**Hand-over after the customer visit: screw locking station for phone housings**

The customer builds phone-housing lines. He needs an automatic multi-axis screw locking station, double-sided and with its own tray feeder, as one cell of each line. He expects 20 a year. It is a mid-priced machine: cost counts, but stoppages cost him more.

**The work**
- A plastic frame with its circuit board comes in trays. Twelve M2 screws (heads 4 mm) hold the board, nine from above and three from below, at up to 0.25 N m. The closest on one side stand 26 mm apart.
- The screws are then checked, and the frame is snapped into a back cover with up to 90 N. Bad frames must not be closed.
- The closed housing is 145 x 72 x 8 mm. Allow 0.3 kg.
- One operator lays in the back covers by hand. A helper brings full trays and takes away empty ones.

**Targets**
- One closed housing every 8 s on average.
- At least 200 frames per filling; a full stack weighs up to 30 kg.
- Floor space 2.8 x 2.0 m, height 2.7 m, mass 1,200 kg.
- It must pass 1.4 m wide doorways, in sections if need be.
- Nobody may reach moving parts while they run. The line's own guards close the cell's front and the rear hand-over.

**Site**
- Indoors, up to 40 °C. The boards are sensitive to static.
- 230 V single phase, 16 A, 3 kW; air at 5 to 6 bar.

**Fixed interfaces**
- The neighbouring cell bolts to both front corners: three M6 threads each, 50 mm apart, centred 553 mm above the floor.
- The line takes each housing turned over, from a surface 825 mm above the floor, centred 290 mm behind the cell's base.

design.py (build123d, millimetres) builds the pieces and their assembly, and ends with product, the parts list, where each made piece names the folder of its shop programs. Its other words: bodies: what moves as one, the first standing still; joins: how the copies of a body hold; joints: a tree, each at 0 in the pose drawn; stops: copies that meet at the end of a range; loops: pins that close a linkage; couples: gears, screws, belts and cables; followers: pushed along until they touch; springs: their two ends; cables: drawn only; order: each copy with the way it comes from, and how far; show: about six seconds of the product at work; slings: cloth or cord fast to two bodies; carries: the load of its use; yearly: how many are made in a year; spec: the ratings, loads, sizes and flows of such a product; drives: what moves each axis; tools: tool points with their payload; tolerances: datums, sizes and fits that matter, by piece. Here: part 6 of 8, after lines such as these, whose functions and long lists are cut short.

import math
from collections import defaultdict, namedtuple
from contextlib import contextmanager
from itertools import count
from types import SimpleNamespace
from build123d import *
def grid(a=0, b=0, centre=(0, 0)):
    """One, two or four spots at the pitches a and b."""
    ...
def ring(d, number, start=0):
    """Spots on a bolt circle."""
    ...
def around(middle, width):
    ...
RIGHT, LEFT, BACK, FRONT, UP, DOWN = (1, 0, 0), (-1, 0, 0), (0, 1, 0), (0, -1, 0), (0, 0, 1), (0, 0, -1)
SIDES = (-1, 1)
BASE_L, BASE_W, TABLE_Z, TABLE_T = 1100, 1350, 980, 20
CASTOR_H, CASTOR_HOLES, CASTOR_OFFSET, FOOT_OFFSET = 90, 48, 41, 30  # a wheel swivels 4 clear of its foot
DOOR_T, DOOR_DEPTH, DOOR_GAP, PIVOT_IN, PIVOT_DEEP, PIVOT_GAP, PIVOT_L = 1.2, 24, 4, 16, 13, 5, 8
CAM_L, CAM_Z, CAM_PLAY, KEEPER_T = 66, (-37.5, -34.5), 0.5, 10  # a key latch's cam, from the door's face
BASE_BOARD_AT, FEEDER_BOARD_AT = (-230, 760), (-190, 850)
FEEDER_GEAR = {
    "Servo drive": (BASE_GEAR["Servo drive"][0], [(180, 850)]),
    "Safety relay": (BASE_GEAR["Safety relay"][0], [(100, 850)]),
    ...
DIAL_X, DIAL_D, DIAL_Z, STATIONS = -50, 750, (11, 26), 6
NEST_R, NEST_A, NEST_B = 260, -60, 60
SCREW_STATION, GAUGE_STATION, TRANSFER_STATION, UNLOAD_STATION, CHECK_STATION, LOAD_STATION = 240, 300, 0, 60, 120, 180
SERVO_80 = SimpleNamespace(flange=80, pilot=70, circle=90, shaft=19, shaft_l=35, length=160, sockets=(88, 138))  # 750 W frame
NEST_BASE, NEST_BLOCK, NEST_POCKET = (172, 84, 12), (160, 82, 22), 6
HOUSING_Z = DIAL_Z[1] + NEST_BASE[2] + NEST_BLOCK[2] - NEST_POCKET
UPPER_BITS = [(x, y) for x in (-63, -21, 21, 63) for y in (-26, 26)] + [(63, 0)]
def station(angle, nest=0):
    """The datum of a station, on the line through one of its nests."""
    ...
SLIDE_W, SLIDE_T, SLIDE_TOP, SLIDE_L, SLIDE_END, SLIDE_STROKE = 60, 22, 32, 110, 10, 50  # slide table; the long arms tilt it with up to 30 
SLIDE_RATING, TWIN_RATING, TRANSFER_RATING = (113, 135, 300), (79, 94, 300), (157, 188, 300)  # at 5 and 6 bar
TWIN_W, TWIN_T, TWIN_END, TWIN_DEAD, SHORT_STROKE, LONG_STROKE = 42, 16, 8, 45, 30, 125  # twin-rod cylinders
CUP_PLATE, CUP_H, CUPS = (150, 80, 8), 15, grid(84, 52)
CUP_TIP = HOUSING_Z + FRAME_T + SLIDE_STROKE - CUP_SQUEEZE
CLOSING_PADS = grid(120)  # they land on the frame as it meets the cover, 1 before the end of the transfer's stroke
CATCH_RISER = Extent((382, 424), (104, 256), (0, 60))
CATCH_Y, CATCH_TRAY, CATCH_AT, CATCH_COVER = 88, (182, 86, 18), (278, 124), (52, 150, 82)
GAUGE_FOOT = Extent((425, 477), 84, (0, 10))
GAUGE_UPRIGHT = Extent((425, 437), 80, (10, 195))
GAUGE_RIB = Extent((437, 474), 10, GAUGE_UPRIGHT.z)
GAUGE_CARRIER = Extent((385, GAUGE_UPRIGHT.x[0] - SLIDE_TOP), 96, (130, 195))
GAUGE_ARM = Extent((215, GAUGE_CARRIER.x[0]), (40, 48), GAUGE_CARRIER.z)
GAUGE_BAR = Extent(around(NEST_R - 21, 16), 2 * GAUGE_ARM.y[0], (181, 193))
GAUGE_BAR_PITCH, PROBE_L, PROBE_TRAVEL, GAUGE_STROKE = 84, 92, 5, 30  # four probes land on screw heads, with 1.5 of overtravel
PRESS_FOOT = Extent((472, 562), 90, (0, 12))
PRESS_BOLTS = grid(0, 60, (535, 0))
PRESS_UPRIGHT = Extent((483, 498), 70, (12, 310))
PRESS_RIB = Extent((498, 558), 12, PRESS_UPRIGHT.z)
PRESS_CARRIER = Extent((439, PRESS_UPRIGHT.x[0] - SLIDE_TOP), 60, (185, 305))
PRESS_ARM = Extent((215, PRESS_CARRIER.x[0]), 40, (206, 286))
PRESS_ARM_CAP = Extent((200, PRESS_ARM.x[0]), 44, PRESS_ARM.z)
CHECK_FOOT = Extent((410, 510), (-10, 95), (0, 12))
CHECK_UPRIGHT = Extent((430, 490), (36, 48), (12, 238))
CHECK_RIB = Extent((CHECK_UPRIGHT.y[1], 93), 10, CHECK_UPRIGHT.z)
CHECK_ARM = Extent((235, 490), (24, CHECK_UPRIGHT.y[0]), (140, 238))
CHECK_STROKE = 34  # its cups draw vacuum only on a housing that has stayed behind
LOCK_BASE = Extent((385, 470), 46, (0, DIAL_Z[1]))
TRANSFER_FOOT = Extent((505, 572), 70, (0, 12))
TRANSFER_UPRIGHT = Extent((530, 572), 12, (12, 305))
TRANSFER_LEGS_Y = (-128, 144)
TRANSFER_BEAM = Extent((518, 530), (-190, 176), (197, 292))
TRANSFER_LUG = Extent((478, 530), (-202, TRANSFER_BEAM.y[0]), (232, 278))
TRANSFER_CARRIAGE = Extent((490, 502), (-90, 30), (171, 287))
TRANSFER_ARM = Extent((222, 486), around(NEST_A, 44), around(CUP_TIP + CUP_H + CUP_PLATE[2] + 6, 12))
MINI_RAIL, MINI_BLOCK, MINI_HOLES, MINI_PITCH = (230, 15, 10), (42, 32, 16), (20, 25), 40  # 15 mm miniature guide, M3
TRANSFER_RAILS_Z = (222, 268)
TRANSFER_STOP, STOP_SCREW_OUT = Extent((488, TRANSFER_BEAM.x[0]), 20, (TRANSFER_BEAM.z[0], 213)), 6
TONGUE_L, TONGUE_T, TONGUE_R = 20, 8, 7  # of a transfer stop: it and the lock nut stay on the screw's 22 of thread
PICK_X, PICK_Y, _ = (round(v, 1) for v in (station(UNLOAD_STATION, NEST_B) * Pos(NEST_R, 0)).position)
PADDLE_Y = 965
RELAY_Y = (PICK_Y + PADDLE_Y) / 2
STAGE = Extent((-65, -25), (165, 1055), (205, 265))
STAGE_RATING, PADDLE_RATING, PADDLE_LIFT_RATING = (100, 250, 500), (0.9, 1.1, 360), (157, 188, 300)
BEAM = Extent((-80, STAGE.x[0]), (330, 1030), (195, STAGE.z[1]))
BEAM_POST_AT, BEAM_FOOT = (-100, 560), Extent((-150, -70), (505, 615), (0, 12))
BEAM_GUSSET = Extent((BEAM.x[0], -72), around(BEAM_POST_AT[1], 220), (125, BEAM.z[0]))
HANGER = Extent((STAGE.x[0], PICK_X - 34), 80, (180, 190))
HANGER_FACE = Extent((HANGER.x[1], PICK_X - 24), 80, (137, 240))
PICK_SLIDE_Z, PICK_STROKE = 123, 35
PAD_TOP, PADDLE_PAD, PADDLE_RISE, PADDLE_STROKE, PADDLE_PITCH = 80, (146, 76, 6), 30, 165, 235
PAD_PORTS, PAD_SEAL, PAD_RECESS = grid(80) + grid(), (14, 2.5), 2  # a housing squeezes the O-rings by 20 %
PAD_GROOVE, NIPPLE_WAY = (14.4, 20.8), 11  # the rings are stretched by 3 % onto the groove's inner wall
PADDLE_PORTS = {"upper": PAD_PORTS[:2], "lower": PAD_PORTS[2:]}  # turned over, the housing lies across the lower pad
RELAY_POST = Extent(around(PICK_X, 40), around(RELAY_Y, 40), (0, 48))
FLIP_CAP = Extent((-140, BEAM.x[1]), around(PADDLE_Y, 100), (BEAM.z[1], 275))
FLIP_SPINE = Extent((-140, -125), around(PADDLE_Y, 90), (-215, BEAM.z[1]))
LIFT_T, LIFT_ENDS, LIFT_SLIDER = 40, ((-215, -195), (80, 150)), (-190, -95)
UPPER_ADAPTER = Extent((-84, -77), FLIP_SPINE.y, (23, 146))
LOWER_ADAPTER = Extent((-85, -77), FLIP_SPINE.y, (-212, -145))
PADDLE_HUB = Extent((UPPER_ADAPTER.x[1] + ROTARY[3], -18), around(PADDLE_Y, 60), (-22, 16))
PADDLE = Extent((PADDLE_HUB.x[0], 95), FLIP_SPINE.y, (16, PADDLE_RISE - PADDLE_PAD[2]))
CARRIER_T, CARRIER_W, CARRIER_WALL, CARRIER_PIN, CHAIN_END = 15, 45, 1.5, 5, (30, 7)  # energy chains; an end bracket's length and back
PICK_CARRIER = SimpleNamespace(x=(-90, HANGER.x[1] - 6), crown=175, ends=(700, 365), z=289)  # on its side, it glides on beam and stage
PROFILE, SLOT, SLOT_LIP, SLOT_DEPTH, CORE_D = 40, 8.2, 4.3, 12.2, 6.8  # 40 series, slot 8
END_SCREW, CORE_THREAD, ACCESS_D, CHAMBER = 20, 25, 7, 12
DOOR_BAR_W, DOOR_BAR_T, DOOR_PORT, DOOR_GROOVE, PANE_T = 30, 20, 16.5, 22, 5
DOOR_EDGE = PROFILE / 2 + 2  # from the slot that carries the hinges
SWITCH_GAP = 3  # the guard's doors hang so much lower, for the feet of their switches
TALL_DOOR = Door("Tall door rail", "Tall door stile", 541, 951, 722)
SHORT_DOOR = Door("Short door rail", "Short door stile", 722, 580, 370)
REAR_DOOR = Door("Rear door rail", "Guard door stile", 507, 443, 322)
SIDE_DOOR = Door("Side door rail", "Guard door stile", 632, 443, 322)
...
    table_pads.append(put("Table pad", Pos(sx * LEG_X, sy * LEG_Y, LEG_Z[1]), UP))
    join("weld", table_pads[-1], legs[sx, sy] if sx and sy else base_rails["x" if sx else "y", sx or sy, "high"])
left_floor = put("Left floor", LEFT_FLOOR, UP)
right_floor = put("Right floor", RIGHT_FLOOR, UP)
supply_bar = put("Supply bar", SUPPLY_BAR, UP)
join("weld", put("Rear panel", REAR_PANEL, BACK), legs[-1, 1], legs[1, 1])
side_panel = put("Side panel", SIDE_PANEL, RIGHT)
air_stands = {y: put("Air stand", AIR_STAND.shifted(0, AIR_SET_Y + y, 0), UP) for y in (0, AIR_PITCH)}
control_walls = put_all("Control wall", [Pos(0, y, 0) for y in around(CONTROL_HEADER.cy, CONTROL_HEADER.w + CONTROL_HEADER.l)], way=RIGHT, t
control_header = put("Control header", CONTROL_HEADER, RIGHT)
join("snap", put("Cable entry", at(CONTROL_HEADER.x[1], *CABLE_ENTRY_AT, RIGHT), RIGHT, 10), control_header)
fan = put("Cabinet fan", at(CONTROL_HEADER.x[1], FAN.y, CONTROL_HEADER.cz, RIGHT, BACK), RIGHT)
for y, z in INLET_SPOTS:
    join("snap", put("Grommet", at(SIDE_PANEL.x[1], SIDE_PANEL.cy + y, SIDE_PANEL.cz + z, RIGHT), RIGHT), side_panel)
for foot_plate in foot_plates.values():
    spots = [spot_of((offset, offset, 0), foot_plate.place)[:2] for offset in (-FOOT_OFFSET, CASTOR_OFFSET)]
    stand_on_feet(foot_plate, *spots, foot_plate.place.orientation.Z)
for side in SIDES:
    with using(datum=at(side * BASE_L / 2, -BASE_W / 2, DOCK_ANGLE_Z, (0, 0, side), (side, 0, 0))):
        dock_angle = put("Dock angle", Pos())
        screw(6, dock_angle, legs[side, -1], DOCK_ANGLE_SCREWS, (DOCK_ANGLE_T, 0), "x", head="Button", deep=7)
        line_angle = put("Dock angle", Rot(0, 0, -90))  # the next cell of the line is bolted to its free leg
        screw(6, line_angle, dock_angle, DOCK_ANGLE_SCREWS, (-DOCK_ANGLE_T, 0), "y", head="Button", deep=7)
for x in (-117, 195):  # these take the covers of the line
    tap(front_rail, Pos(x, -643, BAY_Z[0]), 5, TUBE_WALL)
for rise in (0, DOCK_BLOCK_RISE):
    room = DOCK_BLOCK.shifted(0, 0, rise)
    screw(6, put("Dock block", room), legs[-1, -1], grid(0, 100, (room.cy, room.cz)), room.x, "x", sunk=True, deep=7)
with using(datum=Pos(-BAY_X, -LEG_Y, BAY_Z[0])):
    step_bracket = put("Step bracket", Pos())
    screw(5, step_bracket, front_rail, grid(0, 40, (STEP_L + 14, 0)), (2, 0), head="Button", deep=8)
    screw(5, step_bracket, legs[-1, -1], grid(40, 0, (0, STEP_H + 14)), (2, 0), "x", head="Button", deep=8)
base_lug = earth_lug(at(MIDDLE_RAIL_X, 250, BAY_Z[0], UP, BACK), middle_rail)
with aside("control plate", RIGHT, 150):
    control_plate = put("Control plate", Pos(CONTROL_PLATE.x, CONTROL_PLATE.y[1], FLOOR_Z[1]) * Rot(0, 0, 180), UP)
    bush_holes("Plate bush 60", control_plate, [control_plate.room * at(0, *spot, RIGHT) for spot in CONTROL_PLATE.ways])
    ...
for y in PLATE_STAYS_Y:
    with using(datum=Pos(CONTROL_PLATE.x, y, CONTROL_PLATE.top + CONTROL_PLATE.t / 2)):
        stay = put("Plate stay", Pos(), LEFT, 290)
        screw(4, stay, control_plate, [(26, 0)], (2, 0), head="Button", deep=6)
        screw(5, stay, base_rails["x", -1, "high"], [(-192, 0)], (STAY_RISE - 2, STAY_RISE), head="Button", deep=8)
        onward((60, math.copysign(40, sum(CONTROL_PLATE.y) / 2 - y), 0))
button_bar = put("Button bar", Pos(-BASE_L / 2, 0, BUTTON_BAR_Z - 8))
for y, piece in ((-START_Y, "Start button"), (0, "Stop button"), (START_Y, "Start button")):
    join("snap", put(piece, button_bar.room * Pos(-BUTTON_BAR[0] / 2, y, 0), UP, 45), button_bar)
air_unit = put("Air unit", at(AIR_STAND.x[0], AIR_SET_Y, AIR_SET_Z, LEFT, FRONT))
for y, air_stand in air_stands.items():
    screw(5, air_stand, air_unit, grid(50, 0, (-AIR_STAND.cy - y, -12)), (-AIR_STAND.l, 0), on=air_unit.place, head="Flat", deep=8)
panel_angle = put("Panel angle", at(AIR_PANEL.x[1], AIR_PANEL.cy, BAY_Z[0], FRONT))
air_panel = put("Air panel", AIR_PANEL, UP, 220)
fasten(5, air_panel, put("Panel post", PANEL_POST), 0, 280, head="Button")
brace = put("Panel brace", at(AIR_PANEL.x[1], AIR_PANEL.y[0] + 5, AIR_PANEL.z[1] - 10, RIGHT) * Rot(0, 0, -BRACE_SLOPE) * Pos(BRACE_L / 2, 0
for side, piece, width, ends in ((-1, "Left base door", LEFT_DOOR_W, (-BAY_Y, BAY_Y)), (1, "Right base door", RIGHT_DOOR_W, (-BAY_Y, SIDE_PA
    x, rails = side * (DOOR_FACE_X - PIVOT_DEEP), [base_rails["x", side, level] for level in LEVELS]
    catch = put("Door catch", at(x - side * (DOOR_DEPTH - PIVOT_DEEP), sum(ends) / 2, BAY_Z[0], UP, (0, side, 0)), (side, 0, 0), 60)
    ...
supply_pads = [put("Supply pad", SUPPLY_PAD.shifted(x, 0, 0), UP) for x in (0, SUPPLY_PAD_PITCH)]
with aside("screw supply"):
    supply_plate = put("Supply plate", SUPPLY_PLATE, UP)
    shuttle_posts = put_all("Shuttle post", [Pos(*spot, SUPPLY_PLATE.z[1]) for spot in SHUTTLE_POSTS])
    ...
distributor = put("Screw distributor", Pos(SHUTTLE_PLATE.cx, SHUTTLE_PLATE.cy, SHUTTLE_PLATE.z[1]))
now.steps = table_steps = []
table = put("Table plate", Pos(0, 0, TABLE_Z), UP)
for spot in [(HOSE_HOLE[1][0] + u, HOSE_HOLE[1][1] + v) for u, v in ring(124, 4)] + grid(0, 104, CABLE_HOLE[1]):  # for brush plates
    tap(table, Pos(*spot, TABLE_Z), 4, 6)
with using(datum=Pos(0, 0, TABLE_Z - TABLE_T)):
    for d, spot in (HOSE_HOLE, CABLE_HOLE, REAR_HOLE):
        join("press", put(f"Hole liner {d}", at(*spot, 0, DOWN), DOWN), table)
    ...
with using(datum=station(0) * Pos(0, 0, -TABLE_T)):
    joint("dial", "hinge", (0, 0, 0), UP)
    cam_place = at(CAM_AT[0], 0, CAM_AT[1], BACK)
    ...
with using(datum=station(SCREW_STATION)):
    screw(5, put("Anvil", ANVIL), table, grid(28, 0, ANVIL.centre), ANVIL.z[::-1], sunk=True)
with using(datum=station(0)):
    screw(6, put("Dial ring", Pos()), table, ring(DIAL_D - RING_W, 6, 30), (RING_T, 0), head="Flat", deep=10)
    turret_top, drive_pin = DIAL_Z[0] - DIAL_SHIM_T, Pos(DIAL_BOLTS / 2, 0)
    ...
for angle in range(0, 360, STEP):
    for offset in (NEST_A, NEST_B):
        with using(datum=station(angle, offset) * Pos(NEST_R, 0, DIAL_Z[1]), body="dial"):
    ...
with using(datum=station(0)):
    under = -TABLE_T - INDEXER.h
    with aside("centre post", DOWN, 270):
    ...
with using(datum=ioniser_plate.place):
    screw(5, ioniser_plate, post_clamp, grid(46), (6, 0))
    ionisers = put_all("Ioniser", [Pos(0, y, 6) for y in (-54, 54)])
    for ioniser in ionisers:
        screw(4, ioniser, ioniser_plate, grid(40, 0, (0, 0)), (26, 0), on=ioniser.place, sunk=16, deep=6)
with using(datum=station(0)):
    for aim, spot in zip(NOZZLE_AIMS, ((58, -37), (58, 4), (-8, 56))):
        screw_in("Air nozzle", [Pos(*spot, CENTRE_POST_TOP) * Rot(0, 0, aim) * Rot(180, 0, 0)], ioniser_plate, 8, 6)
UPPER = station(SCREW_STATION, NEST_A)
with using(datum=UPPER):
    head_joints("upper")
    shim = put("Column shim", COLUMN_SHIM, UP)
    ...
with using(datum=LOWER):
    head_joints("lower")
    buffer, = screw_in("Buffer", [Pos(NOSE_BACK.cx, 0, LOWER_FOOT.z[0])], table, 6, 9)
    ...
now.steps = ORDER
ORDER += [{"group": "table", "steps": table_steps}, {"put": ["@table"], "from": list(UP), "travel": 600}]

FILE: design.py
# ---------------------------------------------------------------- Layout: small stations
with using(datum=UPPER):
    riser = put("Catch riser", CATCH_RISER)
    screw(6, riser, table, grid(0, 70, CATCH_RISER.centre), CATCH_RISER.z[::-1], sunk=30, deep=10)
    with using(datum=UPPER * Pos(CATCH_RISER.cx, CATCH_Y, CATCH_RISER.z[1])):
        rods = twin_cylinder("catch tray", "Long", LONG_STROKE, Rot(0, 0, -90), riser)
        catch_arm = put("Catch arm", Pos(0, 0, TWIN_T + 0.5), body="catch tray")
        screw(3, catch_arm, rods, grid(28, 0, (0, -4)), (6, 0), on=catch_arm.place)
    catch_tray = put("Catch tray", at(*CATCH_AT, CATCH_RISER.z[1] + TWIN_T + 6.5, DOWN), body="catch tray")
    screw(4, catch_tray, catch_arm, grid(0, 30, (-55, 34)), (7.5, 6), on=catch_arm.place, head="Button", deep=7)
    cover = put("Catch cover", Pos(CATCH_RISER.cx, CATCH_RISER.cy, 0), BACK, 160)
    screw(4, cover, riser, grid(40, 0, (CATCH_RISER.cy, 45)), (CATCH_RISER.x[1] + 1.5, CATCH_RISER.x[1]), "x", head="Button", deep=7)

with using(datum=station(GAUGE_STATION, NEST_A)):
    with aside("gauge station"):
        foot, upright = stand("Gauge", GAUGE_FOOT, GAUGE_UPRIGHT)
        runner = slide_table("gauge slide", Pos(GAUGE_UPRIGHT.x[0], 0, GAUGE_UPRIGHT.z[1] - SLIDE_L) * Rot(0, 0, 90), upright, GAUGE_UPRIGHT.l, GAUGE_STROKE)
        back_rib("Gauge rib", GAUGE_RIB, foot, upright)
        with using(body="gauge slide"):
            with aside("gauge frame", LEFT):
                carrier = put("Gauge carrier", GAUGE_CARRIER, UP)
                arms = put_all("Gauge arm", [GAUGE_ARM.side(side) for side in SIDES])
                bars = put_all("Gauge bar", [GAUGE_BAR.shifted(x, 0, 0) for x in (0, GAUGE_BAR_PITCH)], way=UP)
                for arm, own_bar in zip(arms, bars):
                    fasten(4, carrier, arm, 0, 40)
                    for bar in bars:
                        fasten(4, arm, bar, deep=4)
                    for _, y in UPPER_BITS[:2]:
                        height_probe(at(own_bar.room.cx, y, GAUGE_BAR.z[0], DOWN), own_bar)
            screw(4, carrier, runner, grid(36, 0, (0, 80)), (SLIDE_TOP + GAUGE_CARRIER.l, SLIDE_TOP), "y", on=runner.place)
    screw(6, foot, table, grid(0, 56, (460, 0)), GAUGE_FOOT.z[::-1], deep=10)

for angle, word in ((TRANSFER_STATION, "transfer"), (UNLOAD_STATION, "unload")):
    with using(datum=station(angle, NEST_A)):
        lock_base = put("Lock base", LOCK_BASE)
        screw(5, lock_base, table, grid(0, 26, (410, 0)), LOCK_BASE.z[::-1], sunk=14, deep=10)
        with aside(word + " lock", travel=20):
            rods = twin_cylinder(word + " lock pin", "Short", SHORT_STROKE, Pos(LOCK_BASE.x[0] + TWIN_END, 0, LOCK_BASE.h) * Rot(0, 0, 180), lock_base)
            bolts = now.steps.pop()
            screw_in("Lock pin", [at(LOCK_BASE.x[0], 0, DIAL_Z[1] + NEST_BASE[2] / 2, LEFT)], rods, 4, 7)
        now.steps.append(bolts)

with using(datum=station(UNLOAD_STATION, NEST_A)):
    with aside("press station"):
        foot, upright = stand("Press", PRESS_FOOT, PRESS_UPRIGHT, d=6)
        runner = slide_table("press slide", Pos(PRESS_UPRIGHT.x[0], 0, PRESS_CARRIER.z[1] - SLIDE_L) * Rot(0, 0, 90), upright, PRESS_UPRIGHT.l)
        back_rib("Press rib", PRESS_RIB, foot, upright)
        with using(body="press slide"):
            with aside("press frame", LEFT):
                arm = profile("Press arm", at(PRESS_ARM.x[0], 0, PRESS_ARM.cz, RIGHT, UP), PRESS_ARM.l, cells=2)
                carrier, cores = put("Press carrier", PRESS_CARRIER), grid(0, PROFILE, (0, PRESS_ARM.cz))
                screw_core(carrier, arm, cores, PRESS_CARRIER.x[::-1], "x", True)
                screw_core(put("Press arm cap", PRESS_ARM_CAP), arm, cores, PRESS_ARM_CAP.x, "x", True)
                posts = put_all("Press post", [Pos(x, 0, CUP_TIP + CUP_H + CUP_PLATE[2]) for x in around(NEST_R, 56)], way=DOWN)
                holder = cup_plate(Pos(NEST_R, 0, CUP_TIP + CUP_H))
                for x, post in zip(around(NEST_R, 56), posts):
                    screw(6, [holder, post], arm, [(x, 0)], (CUP_TIP + CUP_H, PRESS_ARM.z[0]))
            screw(4, carrier, runner, grid(36, 0, (0, 101)), (SLIDE_TOP + PRESS_CARRIER.l, SLIDE_TOP), "y", on=runner.place, sunk=4)
    screw(6, foot, table, PRESS_BOLTS, PRESS_FOOT.z[::-1], deep=10)

with using(datum=station(CHECK_STATION, NEST_B)):
    with aside("check station"):
        foot, upright = stand("Check", CHECK_FOOT, CHECK_UPRIGHT)
        with using(datum=now.datum * Pos(CHECK_UPRIGHT.cx, 0) * Rot(0, 0, 90)):
            gusset = put("Check rib", CHECK_RIB, RIGHT)
            screw(5, foot, gusset, [(CHECK_RIB.cx, 0)], CHECK_FOOT.z, sunk=True)
            screw(5, upright, gusset, grid(0, 60, (0, 80)), CHECK_UPRIGHT.y, "x", sunk=True)
        arm = put("Check arm", CHECK_ARM)
        fasten(6, arm, upright, 36, 60, deep=9)
        slide_z = CHECK_ARM.z[1] - SLIDE_L
        runner = slide_table("check slide", Pos(NEST_R, CHECK_ARM.y[0], slide_z) * Rot(0, 0, 180), arm, CHECK_ARM.w, CHECK_STROKE)
        with using(body="check slide"):
            holder = cup_plate(Pos(NEST_R, 0, slide_z - SLIDE_END - CUP_PLATE[2]))
            screw(4, holder, runner, grid(30), (0, CUP_PLATE[2]), on=holder.place)
    screw(6, foot, table, grid(76, 0, (CHECK_FOOT.cx, 72)) + [(CHECK_FOOT.cx, 4)], CHECK_FOOT.z[::-1], deep=10)

with using(datum=station(TRANSFER_STATION)):
    joint("transfer", "slide", (TRANSFER_BEAM.x[0], 0, TRANSFER_BEAM.cz), BACK, (0, NEST_B - NEST_A))
    with aside("transfer station"):
        transfer_legs = [stand("Transfer", TRANSFER_FOOT.shifted(0, y, 0), TRANSFER_UPRIGHT.shifted(0, y, 0)) for y in TRANSFER_LEGS_Y]
        beam = put("Transfer beam", TRANSFER_BEAM)
        for _, upright in transfer_legs:
            fasten(5, beam, upright, 0, 64, sunk=True)
        guides = [mini_guide("Mini rail", MINI_RAIL[0], at(TRANSFER_BEAM.x[0], -65, z, LEFT, BACK), beam, 65, "transfer") for z in TRANSFER_RAILS_Z]
        with using(body="transfer"):
            with aside("transfer head", LEFT):
                carriage, slide_z = put("Transfer carriage", TRANSFER_CARRIAGE, UP), TRANSFER_ARM.z[1] + SLIDE_END
                runner = slide_table("transfer lift", Pos(TRANSFER_CARRIAGE.x[0], NEST_A, slide_z) * Rot(0, 0, 90), carriage, TRANSFER_CARRIAGE.l)
                with using(body="transfer lift"):
                    arm = put("Transfer arm", TRANSFER_ARM)
                    screw(4, arm, runner, grid(30, 0, (0, 24)), (-SLIDE_END - TRANSFER_ARM.h, -SLIDE_END), on=runner.place, sunk=4)
                    holder = cup_plate(Pos(NEST_R, NEST_A, CUP_TIP + CUP_H))
                    screw(6, holder, arm, grid(56), (0, CUP_PLATE[2]), on=holder.place)
                    screw_in("Rubber pad", [holder.room * at(*spot, 0, DOWN) for spot in CLOSING_PADS], holder, 6, CUP_PLATE[2])
            for guide in guides:
                screw(3, carriage, guide, grid(*MINI_HOLES), (MINI_BLOCK[2] + TRANSFER_CARRIAGE.l, MINI_BLOCK[2]), on=guide.place, sunk=4, deep=4)
        for side, edge, value in zip(SIDES, TRANSFER_CARRIAGE.y, (0, NEST_B - NEST_A)):  # each is set to its nest; the cylinder has 2.5 to spare at both ends
            face = edge + value + side * STOP_SCREW_OUT
            room = TRANSFER_STOP.shifted(0, face + side * TRANSFER_STOP.w / 2, 0)
            with aside(f"transfer stop {side + 2}", LEFT, 30):
                stop_seat = put("Transfer stop", Pos(room.centre) * Rot(90 - 90 * side, 0, 0), UP)
                mouth = at(TRANSFER_CARRIAGE.cx, face + side * TONGUE_T, TRANSFER_STOP.cz, (0, side, 0))
                stop_screw, = setting_screws([mouth], TONGUE_T, STOP_SCREW_OUT, 35)
            screw(4, beam, stop_seat, grid(10, 0, (room.cy, room.cz)), TRANSFER_BEAM.x[::-1], "x", sunk=4)
            stop("transfer", value, carriage, stop_screw)
        tap(stop_seat, now.datum * mouth, 5, TONGUE_T)
        lug = put("Transfer lug", TRANSFER_LUG)
        fasten(5, lug, beam, 0, 26)
        nose = at(TRANSFER_CARRIAGE.cx, TRANSFER_LUG.y[0], TRANSFER_LUG.cz, FRONT)
        barrel, = screw_in("Round cylinder", [nose], lug, 20, TRANSFER_LUG.w)
        drive("transfer", barrel, put("Round piston", nose, body="transfer", beside=barrel), TRANSFER_RATING)
        tap(carriage, now.datum * at(TRANSFER_CARRIAGE.cx, TRANSFER_CARRIAGE.y[0], TRANSFER_LUG.cz, FRONT), 6, 12)
    for foot, _ in transfer_legs:
        screw(6, foot, table, grid(0, 44, (TRANSFER_UPRIGHT.cx, foot.room.cy)), TRANSFER_FOOT.z[::-1], deep=10)

# The tray loader lets each frame slide into this nest, and takes it up again centred
with using(datum=Pos(*LOADER_AT) * Pos(OVER_CENTRING + SWING_REACH[0], SWING_REACH[1])):
    put_all("Lower post", [Pos(*spot) for spot in CENTRING_POSTS], way=UP)
    screw(6, put("Centring nest", Pos(0, 0, CENTRING_Z), UP), table, CENTRING_POSTS, (HOUSING_Z, 0), sunk=True, deep=TABLE_T + 3)

# ---------------------------------------------------------------- Layout: unloader
# The inner head takes the housing from its nest to the relay pad, and the outer one from there to the upper paddle.
# The paddles draw it over by vacuum, across 1.5 mm. They turn over outward, with their backs to their hoses.
with using(datum=Pos(0, 0, TABLE_Z)):
    slant, nipples = Rot(0, 0, UNLOAD_STATION), {}
    relay_post = put("Relay post", RELAY_POST)
    screw(6, relay_post, table, grid(0, 0, RELAY_POST.centre), RELAY_POST.z[::-1], sunk=18, deep=10)
    unloader_steps = []  # it reaches through the guard's rear window, and goes in after the guard's walls
    with using(steps=unloader_steps), aside("unloader"):
        beam_post = profile("Beam post", at(*BEAM_POST_AT, BEAM_FOOT.h, UP, BACK), BEAM.z[1], cells=2)
        beam_foot, post_slots = put("Beam foot", BEAM_FOOT), around(BEAM_POST_AT[1], PROFILE)
        screw_core(beam_foot, beam_post, grid(0, PROFILE, BEAM_POST_AT), BEAM_FOOT.z, "z", True)
        screw(6, put("Beam gusset", BEAM_GUSSET), beam_post, [(y, BEAM_GUSSET.cz - 10) for y in post_slots], BEAM_GUSSET.x[::-1], "x", head="Button")
        beam = put("Beam", BEAM)
        screw(6, beam, beam_post, grid(PROFILE, 44, (BEAM_POST_AT[1], BEAM.cz)), BEAM.x[::-1], "x", sunk=True)
        stage = put("Stage", STAGE)
        for y in around(STAGE.cy, STAGE.w + 4):
            put("Stage end", Pos(STAGE.cx, y, STAGE.cz), beside=stage)
        fasten(6, beam, stage, 600, 0, (0, 15))
        fasten(6, beam, stage, 0, 0, (0, 15))
        hanger_faces = {}
        for word, y in (("inner", PICK_Y), ("outer", PADDLE_Y)):
            name = joint(f"{word} traverse", "slide", (STAGE.cx, y, STAGE.cz), BACK, sorted((0, round(RELAY_Y - y, 1))))
            with using(body=name):
                slider = put("Stage slider", Pos(STAGE.cx, y, STAGE.cz), beside=stage)
                drive(name, stage, slider, STAGE_RATING)
                with aside(f"{word} pick head", DOWN, 20):
                    hanger, hanger_faces[word] = put("Hanger", HANGER.shifted(0, y, 0), UP), put("Hanger face", HANGER_FACE.shifted(0, y, 0))
                    fasten(4, hanger_faces[word], hanger, 68)
                    runner = slide_table(f"{word} lift", Pos(HANGER_FACE.x[1], y, PICK_SLIDE_Z) * Rot(0, 0, -90), hanger_faces[word], HANGER_FACE.l, PICK_STROKE)
                    if word == "outer":
                        JOINTS[-1]["after"] = {name: round(RELAY_Y - y, 1)}
                    with using(body=f"{word} lift"):
                        holder = cup_plate(Pos(PICK_X, y, PICK_SLIDE_Z - SLIDE_END - CUP_PLATE[2]) * slant)
                        screw(4, holder, runner, grid(30, 0, (0, 24)), (-SLIDE_END - CUP_PLATE[2], -SLIDE_END), on=runner.place)
                screw(5, hanger, slider, grid(0, 50, (STAGE.cx, y)), HANGER.z)
        flip_cap, spine = put("Flip cap", FLIP_CAP), put("Flip spine", FLIP_SPINE)
        fasten(6, flip_cap, beam, 0, 60, head="Flat")
        fasten(6, flip_cap, spine, 0, 60, head="Flat")
        joint("paddle lift", "slide", FLIP_SPINE.centre, UP, (0, PADDLE_STROKE))
        with aside("paddles", BACK):
            lift = put("Lift cylinder", Pos(FLIP_SPINE.x[1], PADDLE_Y, 0), UP)
            lift_slider = put("Lift slider", lift.room, body="paddle lift", beside=lift)
            drive("paddle lift", lift, lift_slider, PADDLE_LIFT_RATING)
            for word, room, mount, z in (("upper", UPPER_ADAPTER, lift, PAD_TOP - PADDLE_RISE), ("lower", LOWER_ADAPTER, lift_slider, PAD_TOP - PADDLE_RISE - PADDLE_PITCH)):
                with using(body=mount.body), aside(f"{word} paddle unit", RIGHT):
                    name = joint(f"{word} paddle", "hinge", (room.x[1], PADDLE_Y, z), LEFT, (0, 180), after={"outer traverse": -200})
                    adapter, rotary = put(f"{word.title()} adapter", room, UP), put("Rotary body", at(room.x[1], PADDLE_Y, z, RIGHT))
                    turning = put("Rotary table", rotary.room, body=name, beside=rotary)
                    screw(5, adapter, rotary, grid(60), (-room.l, 0), on=rotary.place, head="Flat")
                    drive(name, rotary, turning, PADDLE_RATING)
                    with using(body=name):
                        hub = put("Paddle hub", PADDLE_HUB.shifted(0, 0, z))
                        screw(5, hub, turning, grid(32, 0, (PADDLE_Y, z - 6)), PADDLE_HUB.x[::-1], "x", deep=8)
                        paddle = put("Paddle", PADDLE.shifted(0, 0, z))
                        fasten(4, paddle, hub, 0, 48, sunk=True)
                        holder = vacuum_pad(Pos(PICK_X, PADDLE_Y, z + PADDLE.z[1]) * slant, paddle)
                        nipples[word] = screw_in("Hose nipple", [holder.room * at(*spot, 0, DOWN) for spot in PADDLE_PORTS[word]], holder, 5, 4)
                        for nipple in nipples[word]:
                            drill(paddle, nipple.place * Pos(0, 0, PADDLE.h), [(NIPPLE_WAY / 2, 0), (NIPPLE_WAY / 2, PADDLE.h)])
                screw(5, adapter, mount, grid(72, 0, (PADDLE_Y, room.z[1] - 8)), room.x[::-1], "x")
        screw(6, spine, lift, [(PADDLE_Y + y, sum(span) / 2) for span in LIFT_ENDS for y in (-18, 18)], FLIP_SPINE.x, "x")
        anchor_y = PICK_CARRIER.ends[0] - 30
        anchor = put("Carrier anchor", Pos(PICK_CARRIER.x[0], anchor_y, BEAM.z[1]))
        screw(4, anchor, beam, grid(36, 0, (anchor_y, BEAM.z[0] + 10)), (BEAM.x[0] - 2, BEAM.x[0]), "x", head="Button", deep=6)
        tow = put("Carrier tow", Pos(PICK_CARRIER.x[1], PICK_Y, HANGER_FACE.z[1]), UP, body="inner traverse")
        screw(4, hanger_faces["inner"], tow, grid(68, 0, (PICK_Y, HANGER_FACE.z[1] - 10)), HANGER_FACE.x[::-1], "x", deep=6)
        pick_ends = lay_carrier("Pick carrier", PICK_CARRIER, Pos(sum(PICK_CARRIER.x) / 2, PICK_CARRIER.crown, PICK_CARRIER.z), (anchor, tow))
        for end, bracket, thickness in zip(pick_ends, (anchor, tow), (2, HANGER.x[1] - PICK_CARRIER.x[1])):
            screw_chain_end(bracket, end, thickness)
    with using(steps=unloader_steps):
        screw(8, beam_foot, table, grid(0, 80, (BEAM_FOOT.x[0] + 15, BEAM_FOOT.cy)), BEAM_FOOT.z[::-1], deep=18)


# ---------------------------------------------------------------- Layout: guard
with using(datum=Pos(0, 0, TABLE_Z)):
    half, top = PROFILE / 2, GUARD_H - PROFILE / 2
    kick_plate = put("Kick plate", Pos(BASE_L / 2, (GUARD_Y - KICK_PLATE[1]) / 2 - 2, 0))
    screw(5, kick_plate, table, grid(0, 500, (-16, 20)), (2, 0), on=kick_plate.place, head="Button", deep=8)
    with aside("guard walls", travel=GUARD_H):
        guard_posts = {(sx, sy): profile("Guard post", Pos(sx * POST_X, sy * POST_Y, 0), GUARD_H) for sx in SIDES for sy in SIDES}
        across = {sy: (guard_posts[-1, sy], guard_posts[1, sy]) for sy in SIDES}
        along = {sx: (guard_posts[sx, -1], guard_posts[sx, 1]) for sx in SIDES}
        sills = [profile("Guard sill", at(-GUARD_X / 2, -POST_Y, half, RIGHT), GUARD_X, DOWN, posts=across[-1])]
        with aside("rear sill", DOWN, GUARD_MID):
            sills.append(profile("Guard sill", at(-GUARD_X / 2, POST_Y, half, RIGHT), GUARD_X, posts=across[1]))
            window_posts = [profile("Window post", Pos(s * WINDOW_X, POST_Y, PROFILE), WINDOW_H, (s, 0, 0), 360, (sills[1], None)) for s in SIDES]
    for sy, sill in zip(SIDES, sills):
        screw(8, sill, table, [(x, sy * POST_Y) for x in SILL_BOLTS], (PROFILE, 0), sunk=SLOT_DEPTH, deep=18)
    relay_pad = vacuum_pad(Pos(PICK_X, RELAY_Y, RELAY_POST.h) * slant, relay_post)
    relay_nipple, = screw_in("Hose nipple", [relay_pad.room * at(*PAD_PORTS[0], 0, DOWN)], relay_pad, 5, 4)
    ORDER += unloader_steps
    put_all("Window pane", [at(s * (GUARD_X - FIXED_PANE[0]) / 2, POST_Y, PROFILE + WINDOW_H / 2, (0, -s, 0), (s, 0, 0)) for s in SIDES], travel=GUARD_H)
    lintel = profile("Guard cross rail", at(-GUARD_X / 2, POST_Y, GUARD_MID, RIGHT), GUARD_X, travel=540, posts=across[1])
    for s, post in zip(SIDES, window_posts):
        screw_core(lintel, post, [(s * WINDOW_X, POST_Y)], (GUARD_MID + half, GUARD_MID - half))
    profile("Guard side rail", at(-POST_X, -GUARD_Y / 2, GUARD_MID, BACK), GUARD_Y, travel=540, posts=along[-1])
    with aside("roof"):
        eaves = {sx: profile("Guard side rail", at(sx * POST_X, -GUARD_Y / 2, top, BACK), GUARD_Y, posts=along[sx]) for sx in SIDES}
        profile("Guard cross rail", at(-GUARD_X / 2, 0, top, RIGHT, FRONT), GUARD_X, FRONT, POST_Y, (eaves[-1], eaves[1]))
        roof_pane = put("Front roof pane", Pos(0, -POST_Y / 2, top), FRONT, POST_Y)
        put("Rear roof pane", Pos(0, POST_Y / 2, top), BACK, POST_Y)
        gables = {sy: profile("Guard cross rail", at(-GUARD_X / 2, sy * POST_Y, top, RIGHT, FRONT), GUARD_X, (0, sy, 0), posts=across[sy]) for sy in SIDES}
    guard_tower = tower_light(Pos(*TOWER_AT, ROOF_Z), roof_pane, FIXED_T)
    with using(datum=now.datum * Pos(*HOOD_AT, ROOF_Z)):
        with aside("roof hood"):  # TIG tacks
            hood_floor = put("Hood rim", Pos())
            walls = [put("Hood window wall", Pos(0, 0, HOOD_T)), put("Hood wall", Pos(0, 0, HOOD_T) * Rot(0, 0, 180), BACK)]
            join("weld", hood_floor, *walls)
            join("weld", put("Hood rim", Pos(0, 0, HOOD_T + HOOD[2])), *walls)
        for y in around(0, HOOD[1] - HOOD_RIM - 2):
            screw(3, hood_floor, roof_pane, grid(150, 0, (0, y)), (HOOD_T, 0))
            onward((0, -y, 0), (0, 0, HOOD[2]))
    for sy in SIDES:
        face, y = -BASE_L / 2, sy * (POST_Y - half - CURTAIN / 2 - 2)
        with aside(f"guard curtain {sy + 2}", LEFT, 45):
            strap = put("Curtain strap", at(face, (y + sy * POST_Y) / 2, 190, LEFT))
            curtain = put("Light curtain", at(face + CURTAIN / 2, y, 25, UP, (0, -sy, 0)))
            screw(5, strap, curtain, grid(0, 160, (y, 190)), (face - 4, face), "x", head="Button")
        screw(5, strap, guard_posts[-1, sy], grid(0, 160, (sy * POST_Y, 190)), (face - 4, face), "x", head="Button")

    def door_datum(x, y, door, normal, toward):
        return Pos(0, 0, TABLE_Z) * at(x, y, top - SWITCH_GAP - DOOR_EDGE - door.height / 2, normal, toward)

    with using(datum=door_datum(BASE_L / 2, -POST_Y, TALL_DOOR, RIGHT, BACK)):
        framed_door("tall door", TALL_DOOR, "Tall door pane", guard_posts[1, -1], eaves[1])
    with using(datum=door_datum(BASE_L / 2, POST_Y, SHORT_DOOR, RIGHT, FRONT)):
        framed_door("short door", SHORT_DOOR, "Short door pane", guard_posts[1, 1], eaves[1], *DOOR_STOPS["short door"])
    for sx, name in zip(SIDES, ("left rear door", "right rear door")):
        with using(datum=door_datum(sx * POST_X, BASE_W / 2, REAR_DOOR, BACK, (-sx, 0, 0))):
            framed_door(name, REAR_DOOR, "Rear door pane", guard_posts[sx, 1], gables[1])
    with using(datum=door_datum(-BASE_L / 2, POST_Y, SIDE_DOOR, LEFT, FRONT)):
        framed_door("side door", SIDE_DOOR, "Side door pane", guard_posts[-1, 1], eaves[-1])
    with using(datum=door_datum(-BASE_L / 2, -POST_Y, SIDE_DOOR, LEFT, BACK)):
        screen_pane = framed_door("screen door", SIDE_DOOR, "Screen door pane", guard_posts[-1, -1], eaves[-1])

# The operator's screen and the displays hang inside the pane of their door
with using(datum=screen_pane.place * Rot(180, 0, 0) * Pos(*SCREEN_BOX_AT, PANE_T / 2), body="screen door", steps=screen_pane.bench):
    touchscreen("Screen case", at(0, 0, -PANE_T, DOWN), screen_pane)
    with aside("screen box", travel=20):
        screen_box = put("Screen box", Pos(0, 0, SCREEN_BOX[2]))
        box_bars = put_all("Box bar", [Pos(0, y, 6) for y in around(0, SCREEN_BOX[1] - 2 * HOOD_T - 12)], way=DOWN)
        join("weld", screen_box, *box_bars)
        bush_holes("Cable bush 16", screen_box, [screen_box.room * at(-SCREEN_BOX[0] / 2, *SCREEN_BOX_WAY, LEFT)])
    for box_bar in box_bars:
        screw(5, screen_pane, box_bar, grid(260), (-6 - PANE_T, -6), on=box_bar.place, head="Button")
    display = put("Torque display", Pos(0, DISPLAY_RISE, 0), travel=20)
    screw(5, screen_pane, display, grid(240, 50, (0, DISPLAY_RISE)), (-PANE_T, 0), head="Button")


# ---------------------------------------------------------------- Layout: feeder frame
half = PROFILE / 2
POSTS_X = dict(zip(SIDES, around(FEEDER.cx, FEEDER.l - 2 * PROFILE)))
FACES_Y = dict(zip(SIDES, around(FEEDER.cy, FEEDER.w - PROFILE)))
ENDS_X = dict(zip(SIDES, around(FEEDER.cx, FEEDER.l - PROFILE)))
now.steps = feeder_steps = []
feeder_posts = {(sx, sy): profile("Feeder post", Pos(POSTS_X[sx], FACES_Y[sy], FEEDER.z[0]) * Rot(0, 0, 90 - 90 * sx), FEEDER.h, cells=2) for sx in SIDES for sy in SIDES}
long_rails, end_rails = {}, {}


def long_rail(piece, sy, level, **how):
    place = at(FEEDER_X[0], FACES_Y[sy], FEEDER_LEVELS[level], RIGHT, UP)
    long_rails[sy, level] = profile(piece, place, LONG_L, posts=(feeder_posts[-1, sy], feeder_posts[1, sy]), cells=2, **how)


def end_rail(sx, level, **how):
    place = at(ENDS_X[sx], FEEDER_Y[0], FEEDER_LEVELS[level], BACK, UP)
    end_rails[sx, level] = profile("End rail", place, END_L, posts=(feeder_posts[sx, -1], feeder_posts[sx, 1]), cells=2, **how)

with aside("feeder floor", DOWN, LOW_BAY[1]):
    for side in SIDES:
        long_rail("Bottom rail", side, "low")
    floor_rails = (long_rails[-1, "low"], long_rails[1, "low"])
    sleepers = [profile("End rail", at(x, FEEDER_Y[0], LOW_BAY[0] - half, BACK), END_L, (side, 0, 0), 430, floor_rails, 2) for side, x in zip(SIDES, SLEEPERS_X)]
    door_posts = {}
    for side, x in zip(SIDES, around(FEEDER.cx, LONG_L - 2 * PROFILE)):
        door_posts[side] = profile("Door post", Pos(x, FACES_Y[1], LOW_BAY[0]), LOW_BAY[1] - LOW_BAY[0], (side, 0, 0), 90, (floor_rails[1], None), 2)
for side in SIDES:
    end_rail(side, "low", way=DOWN, travel=90)
    long_rail("Long rail", side, "mid", travel=380)
for side, x in zip(SIDES, around(FEEDER.cx, LONG_L - 3 * PROFILE)):
    screw_core(long_rails[1, "mid"], door_posts[side], [(x, FACES_Y[1])], (TOP_BAY[0], LOW_BAY[1]), sunk=PROFILE + CHAMBER)  # the head bears on the lower core
end_rail(1, "mid", travel=380)
for (sx, sy), post in feeder_posts.items():
    x, y = FEEDER.cx + sx * (FEEDER.l - FEEDER_PLATE) / 2, FEEDER.cy + sy * (FEEDER.w - FEEDER_PLATE) / 2
    foot_plate = put("Feeder foot plate", Pos(x, y, CASTOR_H))
    screw_core(foot_plate, post, grid(PROFILE, 0, (POSTS_X[sx], FACES_Y[sy])), (CASTOR_H, FEEDER.z[0]), "z", False, "Flat")
    stand_on_feet(foot_plate, (x - 34, y - 34), (x + 44, y + 30), 45)

# ---------------------------------------------------------------- Layout: feeder cabinet, drawer and elevator
for toward, y, word in zip((1, -1), FEEDER_Y, ("front", "rear")):
    name = f"cabinet door {word}"
    opens, meets = DOOR_STOPS[name]
    with using(datum=at(ENDS_X[1], y + toward * (PIVOT_IN + PIVOT_GAP), sum(LOW_BAY) / 2, RIGHT, (0, toward, 0))):
        door = hang_sheet_door(name, "Cabinet door", CABINET_DOOR, (end_rails[1, "low"], end_rails[1, "mid"]), "Cabinet latch", opens)
    stop(name, 0, door, "Keeper disc-1")
    stop(name, opens, door, meets)
with aside("feeder cabinet", UP, 100):
    cabinet, cabinet_lid = put("Cabinet", CABINET), put("Cabinet lid", CABINET_LID)
    join("weld", cabinet_lid, cabinet)  # TIG tacks
    bush_holes("Cable bush 40", cabinet, [at(CABINET.x[0], CABINET.cy + y, CABINET.cz + z, LEFT) for y, z in CABINET_WAYS])
    bush_holes("Cable bush 40", cabinet_lid, [Pos(CABINET_LID.cx + x, CABINET_LID.cy + y, CABINET_LID.z[1]) for x, y in LID_WAYS])
    with using(datum=at(CABINET.x[0] + 2, CABINET.cy, 0, RIGHT)):
        fit_gear(FEEDER_GEAR, cabinet, nut=2)
        fit_board(FEEDER_BOARD_AT, cabinet)
        cabinet_lug = earth_lug(at(40, 470, 0, UP, BACK), cabinet, nut=2)
        keeper_post = put("Keeper post", Pos(0, sum(LOW_BAY) / 2 + 35, 0))
        screw(6, cabinet, keeper_post, grid(), (-2, 0), on=keeper_post.place, head="Button")
        keeper = put("Keeper disc", keeper_post.room * Pos(0, 0, KEEPER_POST_L))
        screw(6, keeper, keeper_post, grid(), (KEEPER_T, 0), on=keeper.place, head="Flat")
    stand_offs = {}
    for piece, size in (("Carrier spacer", FORK_CARRIER), ("Short spacer", CLAMP_CARRIER)):
        stand_offs[piece] = put(piece, Pos(size.x[1], size.y, size.ends[1] - CHAIN_END[0] / 2))
        screw(5, stand_offs[piece], cabinet, grid(22, 0, (0, 40)), (CABINET.x[0] - size.x[1] - 2, CABINET.x[0] - size.x[1]), "x", on=stand_offs[piece].place, deep=14, nut=2)
for sy, y in zip(SIDES, FEEDER_Y):
    screw(6, cabinet, feeder_posts[1, sy], grid(0, 600, (POSTS_X[1] - half, CABINET.cz)), (y - 2 * sy, y), "y", head="Button")
carrier_bracket = put("Carrier bracket", Pos(CLAMP_CARRIER.x[0], FEEDER_Y[0], FEEDER_LEVELS["mid"]))
screw(5, carrier_bracket, long_rails[-1, "mid"], CARRIER_BRACKET_SCREWS, (2, 0), "y", on=carrier_bracket.place, head="Button")
bearers = [profile("Bearer", at(BED.x[0], y, BED.z[0] - PROFILE, RIGHT, UP), BED.l, cells=2) for y in BEARERS_Y]
for side, y, bearer in zip(SIDES, BEARERS_Y, bearers):
    for x, sleeper in zip(SLEEPERS_X, sleepers):
        bracket = put("Bearer bracket", Pos(x, y + side * half, LOW_BAY[0]) * Rot(0, 0, 90 + 90 * side))
        screw(6, bracket, sleeper, grid(PROFILE, 0, (0, -42)), (4, 0), on=bracket.place, head="Button")
        screw(6, bracket, bearer, grid(PROFILE, 0, (0, 3 * half)), (-4, 0), "y", on=bracket.place, head="Button")
joint("drawer", "slide", DRAWER_PLATE.centre, FRONT, (0, DRAWER_TRAVEL))
joint("elevator", "slide", (*SCREW_AT, FORK.z[0]), UP, ELEVATOR_RANGE, after={"front tray clamp": -CLAMP_STROKE, "rear tray clamp": -CLAMP_STROKE})
joint("elevator screw", "hinge", (*SCREW_AT, CROWN.z[1]), DOWN)
GUIDE_SPOTS = grid(0, GUIDE_SPREAD, SCREW_AT)
with aside("elevator unit"):
    bed = put("Bed", BED, UP)
    slides = []
    for x, _ in STACK_POSTS[::2]:
        runner = put("Drawer runner", Pos(x, BED.y[0] + 4, BED.z[1]))
        slides.append(put("Drawer slide", runner.room, body="drawer", beside=runner))
        screw(4, bed, runner, grid(0, 340, (x, BED.cy)) + [(x, BED.cy)], BED.z, sunk=2.2, deep=4.5)
    stop("drawer", 0, slides[-1], runner)  # the outer stop and the detent lie inside the runners
    with using(body="drawer"):
        with aside("stack drawer"):
            drawer_plate = put("Drawer plate", DRAWER_PLATE, UP)
            stack_posts = put_all("Stack post", [Pos(*spot, STACK_POST_Z[0]) for spot in STACK_POSTS])
            for spot, post in zip(STACK_POSTS, stack_posts):
                screw(8, drawer_plate, post, [spot], DRAWER_PLATE.z, head="Flat")
                if spot in STACK_POSTS[::3]:
                    screw_in("Cone pin", [Pos(*spot, STACK_POST_Z[1])], post, 6, 9)
            spacers = put_all("Drawer spacer", [at(x, DRAWER_FRONT.y[1], DRAWER_FRONT.cz, BACK) for x, _ in STACK_POSTS[::2]], way=FRONT)
            drawer_front = put("Drawer front", DRAWER_FRONT)
            for (x, y), spacer, post in zip(STACK_POSTS[::2], spacers, stack_posts[::2]):
                screw(6, [drawer_front, spacer], post, [(x, DRAWER_FRONT.cz)], (DRAWER_FRONT.y[0], y - STACK_POST / 2), "y")
            handle = put("Drawer handle", at(TRAY_AT[0] + 20, DRAWER_FRONT.y[0], DRAWER_FRONT.cz + 12, FRONT))
            screw(5, drawer_front, handle, grid(110), (-DRAWER_FRONT.w, 0), on=handle.place)
            sensor_post = put("Stack sensor post", Pos(1275, DRAWER_FRONT.y[0], 352) * Rot(0, 0, -90))
            screw(5, sensor_post, drawer_front, STACK_SENSOR_SCREWS, (SENSOR_SHEET, 0), "x", on=sensor_post.place, head="Button", deep=9)
            photo_sensor(sensor_post, STACK_SENSOR_H)
        for (x, _), slide in zip(STACK_POSTS[::2], slides):
            screw(5, drawer_plate, slide, grid(0, 200, (x, TRAY_AT[1])), DRAWER_PLATE.z[::-1], deep=7)
    lock_stand = put("Lock stand", LOCK_STAND)
    fasten(5, bed, lock_stand, 0, 90, (0, 20))
    lock = put("Drawer lock", Pos(LOCK_STAND.x[1] + 30, DRAWER_FRONT.cy, 420) * Rot(0, 0, 180), UP, 80)
    drill(drawer_front, at(DRAWER_FRONT.x[0], DRAWER_FRONT.cy, 450, LEFT), [(2.75, 0), (2.75, 12), (0, 13.6)])  # takes the bolt
    screw(4, lock_stand, lock, grid(0, 36, (40, 450)), LOCK_STAND.x, "x")
    floating = put("Floating support", Pos(*SCREW_AT, BED.z[1]))
    floating_ring = put("Floating support ring", floating.room, body="elevator screw", beside=floating)
    screw(5, floating, bed, ring(50, 4, 45), (14, 0), on=floating.place, sunk=True, deep=8)
    elevator_rods = put_all("Elevator rod", [Pos(*spot, BED.z[1]) for spot in GUIDE_SPOTS])
    for spot, rod in zip(GUIDE_SPOTS, elevator_rods):
        screw(10, bed, rod, [spot], BED.z, head="Flat", deep=25)
        join("clamp", put("Stop collar", at(*spot, FORK.z[0] - BUSHING_L + ELEVATOR_RANGE[0], DOWN), UP, 1050), rod)
    with using(body="elevator"), aside("fork unit", travel=900):
        fork = put("Fork", FORK, UP)
        fork_rib = put("Fork rib", FORK_RIB)
        for pitch in (180, 540):
            fasten(8, fork, fork_rib, pitch, head="Flat", deep=10)
        for bushing in put_all("Ball bushing", [Pos(*spot, FORK.z[0]) for spot in GUIDE_SPOTS]):
            screw(6, bushing, fork, ring(60, 4, 45), (-10, 0), on=bushing.place, deep=12)
        ball_nut = put("Ball nut", Pos(*SCREW_AT, FORK.z[0]), DOWN, 950)
        ball_screw = put("Ball screw", floating.room, body="elevator screw", beside=ball_nut)
        screw(5, ball_nut, fork, ring(47, 4, 45), (-10, 0), on=ball_nut.place, deep=12)
        screw_in("Cone pin", [Pos(*spot, FORK.z[1]) for spot in FORK_PINS], fork, 6, FORK.h)
        pallet_sensor = put("Photo sensor", Pos(PALLET.x[1] + 25, 110, FORK.z[1]))  # tells that the pallet lies on the fork
        screw(3, pallet_sensor, fork, grid(0, 24), (12, 0), on=pallet_sensor.place, sunk=4, deep=4)
        fork_tow = put("Fork tow", Pos(FORK_CARRIER.x[0], FORK_CARRIER.y, FORK.z[0]))
        screw(5, fork_tow, fork, TOW_SCREWS, (-2, 0), on=fork_tow.place, head="Button")
    join("press", floating_ring, ball_screw)
    for spot, rod in zip(GUIDE_SPOTS, elevator_rods):
        join("clamp", put("Stop collar", Pos(*spot, FORK.z[1] + ELEVATOR_RANGE[1]), UP, 120), rod)
for y, bearer in zip(BEARERS_Y, bearers):
    screw(6, bed, bearer, [(x, y) for x in (850, 1100, 1330)], BED.z[::-1], head="Flat")
carrier_ends = {}
for piece, size, holders in (("Fork carrier", FORK_CARRIER, (fork_tow, stand_offs["Carrier spacer"])), ("Clamp carrier", CLAMP_CARRIER, (carrier_bracket, stand_offs["Short spacer"]))):
    carrier_ends[piece] = lay_carrier(piece, size, at(sum(size.x) / 2, size.y, size.crown, FRONT), holders, FRONT if size is FORK_CARRIER else DOWN)
    for holder, chain_end in zip(holders, carrier_ends[piece]):
        screw_chain_end(holder, chain_end, 2)
COUPLES.append({"follows": "elevator screw", "drive": "elevator", "ratio": 360 / SCREW_LEAD, "between": [ball_screw, ball_nut], "unit": True})
with using(body="elevator"):
    with aside("pallet"):
        pallet = put("Pallet", PALLET, UP)
        for y in around(0, TRAY_PITCH[1]):
            fasten(5, put("Pallet bar", PALLET_BAR.shifted(0, y, 0)), pallet, 3 * TRAY_PITCH[0], head="Flat", deep=8)
        screw_in("Cone pin", [Pos(*spot, PALLET.z[1]) for spot in TRAY_PINS], pallet, 6, PALLET.h)
        for spot in STACK_POSTS[::3] + FORK_PINS:
            drill(pallet, Pos(*spot, PALLET.z[1]), [(CONE_HOLE / 2, 0), (CONE_HOLE / 2, PALLET.h)])
    tray = put("Tray", Pos(*TRAY_AT, LOW_TRAY_Z), UP)
join("rests", pallet, fork)
join("rests", tray, pallet)
for y in around(0, TRAY_PITCH[1]):  # these show which way round a tray lies
    drill(tray, tray.place * Pos(-2 * TRAY_PITCH[0], y, TRAY[2]), [(12, 0), (12, TRAY_POCKET[2])])
TOOL_POINTS.append({"on": fork, "at": [*TRAY_AT, LOW_TRAY_Z], "payload_kg": 30})

# ---------------------------------------------------------------- Layout: tray loader
# It runs in the feeder's top bay, and reaches the dial through the opening under the short door.
with using(datum=Pos(*LOADER_AT)):
    joint("loader traverse", "slide", LOADER_SLIDER.centre, RIGHT, (OVER_NEST - LOADER_SPARE, OVER_LAST_POCKET + LOADER_SPARE))
    with aside("tray loader", travel=400):
        loader_axis = put("Loader axis", LOADER_AXIS, UP)
        slider = put("Loader slider", LOADER_SLIDER, body="loader traverse", beside=loader_axis)
        drive("loader traverse", loader_axis, slider, LOADER_RATING)
        axis_brackets = put_all("Axis bracket", [AXIS_BRACKET.shifted(x, 0, 0) for x in AXIS_BRACKETS_X], way=BACK)
        for bracket in axis_brackets:
            fasten(6, bracket, loader_axis, PROFILE, 36, sunk=True, deep=12)
        level_sensor = put("Photo sensor", at(AXIS_BRACKETS_X[1], AXIS_BRACKET.y[0], HOUSING_Z, FRONT, UP))  # sees the stack's top arrive at the loader
        screw(3, level_sensor, axis_brackets[1], grid(0, 24), (12, 0), on=level_sensor.place, sunk=4, deep=4)
        with using(body="loader traverse"):
            with aside("loader head", FRONT):
                arm = put("Loader arm", Pos(LOADER_ARM.cx, LOADER_ARM.y[1], LOADER_AXIS.cz), UP)
                sole = at(LOADER_ARM.cx - PRESS_UPRIGHT.cx, LOADER_SLIDER.y[0], LOADER_AXIS.cz, FRONT, RIGHT)
                foot = put("Press foot", sole * Pos(PRESS_FOOT.centre))
                screw(6, foot, arm, grid(0, PRESS_UPRIGHT.w - 24, (PRESS_UPRIGHT.cx, 0)), PRESS_FOOT.z, on=now.datum * sole, sunk=True, deep=15)
                runner = slide_table("loader lift", Pos(LOADER_ARM.x[0], 0, SWING_PLATE.z[1] + SLIDE_END) * Rot(0, 0, 90), arm, LOADER_ARM.l, LOADER_STROKE)
                with using(body="loader lift"):
                    swing_plate = put("Swing plate", SWING_PLATE)
                    screw(4, swing_plate, runner, grid(30, 0, (0, 24)), (-SLIDE_END - SWING_PLATE.h, -SLIDE_END), on=runner.place, sunk=4)
                    joint("loader swing", "hinge", (0, 0, SWING_PLATE.z[1]), UP, (-90, 90))
                    swing_servo = put("Swing servo", Pos(0, 0, SWING_PLATE.z[1]), UP, 40)
                    flange = put("Swing flange", swing_servo.room, body="loader swing", beside=swing_servo)
                    screw(5, swing_servo, swing_plate, ring(SWING_GEAR.circle, 4, 45), (SWING_GEAR.flange_t, 0), on=swing_servo.place)
                    drive("loader swing", swing_servo, flange, SWING_RATING)
                with using(body="loader swing"):
                    with aside("cup tongue", DOWN, 20):
                        tongue = put("Cup tongue", Pos(0, 0, CUP_TONGUE_Z), UP)
                        flat_cups = screw_in("Flat cup", [tongue.room * at(*spot, 0, DOWN) for spot in TONGUE_CUPS], tongue, 5, CUP_TONGUE_T)
                        flat_cups[0].step["travel"] = FLAT_CUP_BARB + 2
                        put_all("Head post", [tongue.room * Pos(*spot, CUP_TONGUE_T) for spot in TONGUE_POSTS], way=UP)
                    screw(6, tongue, flange, TONGUE_POSTS, (CUP_TONGUE_Z, SWING_FACE_Z), sunk=5, deep=9)
            screw(6, foot, slider, PRESS_BOLTS, PRESS_FOOT.z[::-1], on=now.datum * sole)
        with aside("loader chain"):
            anchor = put("Carrier bracket", at(CHAIN_END[0] / 2 - LOADER_CARRIER.ends[0], LOADER_AXIS.y[1] + 2, LOADER_CARRIER.x[0], RIGHT, UP), UP)
            tow = put("Fork tow", at(LOADER_ARM.x[0], LOADER_CARRIER.y, LOADER_CARRIER.x[1] + 2, RIGHT, UP), UP, body="loader traverse")
            loader_ends = lay_carrier("Loader carrier", LOADER_CARRIER, at(-LOADER_CARRIER.crown, LOADER_CARRIER.y, sum(LOADER_CARRIER.x) / 2, FRONT, UP), (anchor, tow), BACK)
            for holder, chain_end in zip((anchor, tow), loader_ends):
                screw_chain_end(holder, chain_end, 2)
        screw(5, anchor, loader_axis, CARRIER_BRACKET_SCREWS, (0, 2), "y", on=anchor.place, head="Button", deep=8)
        screw(5, tow, arm, TOW_SCREWS, (-2, 0), on=tow.place, head="Button")
    for bracket, holder in zip(axis_brackets, (feeder_posts[-1, 1], long_rails[1, "mid"], long_rails[1, "mid"])):
        screw(6, bracket, holder, grid(PROFILE, PROFILE, (bracket.room.cx, FEEDER_LEVELS["mid"] - TABLE_Z)), AXIS_BRACKET.y, "y", sunk=True)
    TOOL_POINTS.append({"on": flat_cups[0], "at": spot_of((*SWING_REACH, CUP_TONGUE_Z - FLAT_CUP_H)), "payload_kg": 0.3})

# ---------------------------------------------------------------- Layout: feeder top
with aside("feeder top", travel=100):
    for side in SIDES:
        end_rail(side, "top")
    top_ends, inner_rails = (end_rails[-1, "top"], end_rails[1, "top"]), {}
    for side, y, word in zip(SIDES, INNER_RAILS_Y, ("front", "rear")):
        place = at(FEEDER.x[0] + PROFILE, y, FEEDER.z[1] - half, RIGHT)
        inner_rails[side] = profile("Inner rail", place, FEEDER.l - 2 * PROFILE, (0, side, 0), 120, top_ends)
        rim = TRAY_AT[1] + side * TRAY[1] / 2
        with using(datum=Pos(TRAY_AT[0], rim, 0) * Rot(0, 0, 90 + 90 * side)):  # y runs from the tray's rim inward
            seat = put(f"{word.title()} clamp seat", CLAMP_SEAT if side < 0 else REAR_CLAMP_SEAT)
            screw(6, seat, inner_rails[side], grid(70, 0, (0, -abs(y - rim))), CLAMP_SEAT.z)
            rods = twin_cylinder(f"{word} tray clamp", "Clamp", CLAMP_STROKE, at(0, -12 - CLAMP_STROKE, CLAMP_SEAT.z[0], DOWN, BACK), seat, CLAMP_STROKE)
            guides = [mini_guide("Blade rail", BLADE_RAIL_L, at(x, CLAMP_SEAT.y[1], CLAMP_SEAT.z[0], DOWN, FRONT), seat, 23, rods.body) for x in BLADE_RAILS_X]
            with using(body=rods.body), aside(f"{word} blade", DOWN, 20):
                blade = put("Clamp blade", Pos(0, -4, TOP_TRAY_Z - BLADE_T), UP)
                for x in FENCES_X:
                    screw(4, put("Blade fence", BLADE_FENCE.shifted(x, 0, 0)), blade, grid(24, 0, (x, BLADE_FENCE.cy)), BLADE_FENCE.z[::-1], head="Flat", deep=BLADE_T + 1)
            screw(3, blade, rods, grid(28, 0, (0, -8)), (TOP_TRAY_Z - BLADE_T, TOP_TRAY_Z), deep=9)
            for guide in guides:
                screw(3, blade, guide, grid(*MINI_HOLES), (MINI_BLOCK[2] + BLADE_T, MINI_BLOCK[2]), on=guide.place, deep=4)
for side in SIDES:
    long_rail("Long rail", side, "top", travel=90)
joint("top tray", "slide", (*TRAY_AT, TOP_TRAY_Z), UP, (0, 100), loose=True)
put("Tray", Pos(*TRAY_AT, TOP_TRAY_Z), UP, 100, "top tray")
with aside("crown", travel=100):
    crown = put("Crown plate", CROWN, UP)
    crown_guide = put("Crown guide", Pos(CROWN_GUIDE_X, TRAY_AT[1], CROWN.z[0]))
    screw(5, crown_guide, crown, grid(0, 36, (28, 0)), (-2, 0), on=crown_guide.place, head="Button", deep=8)
for side, y in zip(SIDES, INNER_RAILS_Y):
    screw(6, crown, inner_rails[side], [(x, y) for x in (1385, 1460, 1530, 1560)], CROWN.z[::-1], sunk=True)
for spot, rod in zip(GUIDE_SPOTS, elevator_rods):
    screw(8, [put("Rod cap", Pos(*spot, CROWN.z[1])), crown], rod, [spot], (CROWN.z[1] + 12, CROWN.z[0]), sunk=True, deep=14)
    for offset in ring(48, 4):  # for a flanged shaft support
        tap(crown, Pos(*spot, CROWN.z[1]) * Pos(*offset), 5, CROWN.h)
fixed = put("Fixed support", Pos(*SCREW_AT, CROWN.z[1]), UP, 80)
put("Fixed support sleeve", fixed.room, body="elevator screw", beside=fixed)
screw(5, fixed, crown, ring(50, 4, 45), (15, 0), on=fixed.place, sunk=True)
screw_coupling = put("Servo coupling", Pos(*SCREW_AT, CROWN.z[1] + 30), UP, body="elevator screw")
cheeks = put_all("Motor cheek", [MOTOR_CHEEK.shifted(0, y, 0) for y in (0, MOTOR_SEAT.w - MOTOR_CHEEK.w)], way=UP)
motor_seat = put("Motor seat", MOTOR_SEAT)
for cheek in cheeks:
    fasten(6, crown, cheek, 36)
    onward((0, 0, -80))
    fasten(6, motor_seat, cheek, 36, sunk=True, deep=15)
elevator_servo = put("Braked servo", Pos(*SCREW_AT, MOTOR_SEAT.z[1]), UP, 40)
elevator_rotor = put("Braked rotor", elevator_servo.room, body="elevator screw", beside=elevator_servo)
screw(6, elevator_servo, motor_seat, ring(SERVO_80.circle, 4, 45), (SERVO_80.length, 0), on=elevator_servo.place, sunk=SERVO_80.length - 8)
join("clamp", screw_coupling, ball_screw, elevator_rotor)
drive("elevator", elevator_servo, elevator_rotor, ELEVATOR_RATING, brake=True)
for x in (0, -MOTOR_SEAT.l - MOTOR_COVER.l):
    motor_cover = put("Motor cover", MOTOR_COVER.shifted(x, 0, 0))
    for cheek in cheeks:
        for pitch in (64, 0):
            fasten(4, motor_cover, cheek, 0, pitch, head="Button", deep=7)
guides = [("End guide", Pos(ENDS_X[-1], y, FEEDER.z[1]), top_ends[0], 76) for y in END_GUIDES_Y]
guides += [(piece, Pos(SIDE_GUIDE_X, y, FEEDER.z[1]) * Rot(0, 0, -90 * side), inner_rails[side], 160) for piece, side, y in zip(("Front guide", "Rear guide"), SIDES, INNER_RAILS_Y)]
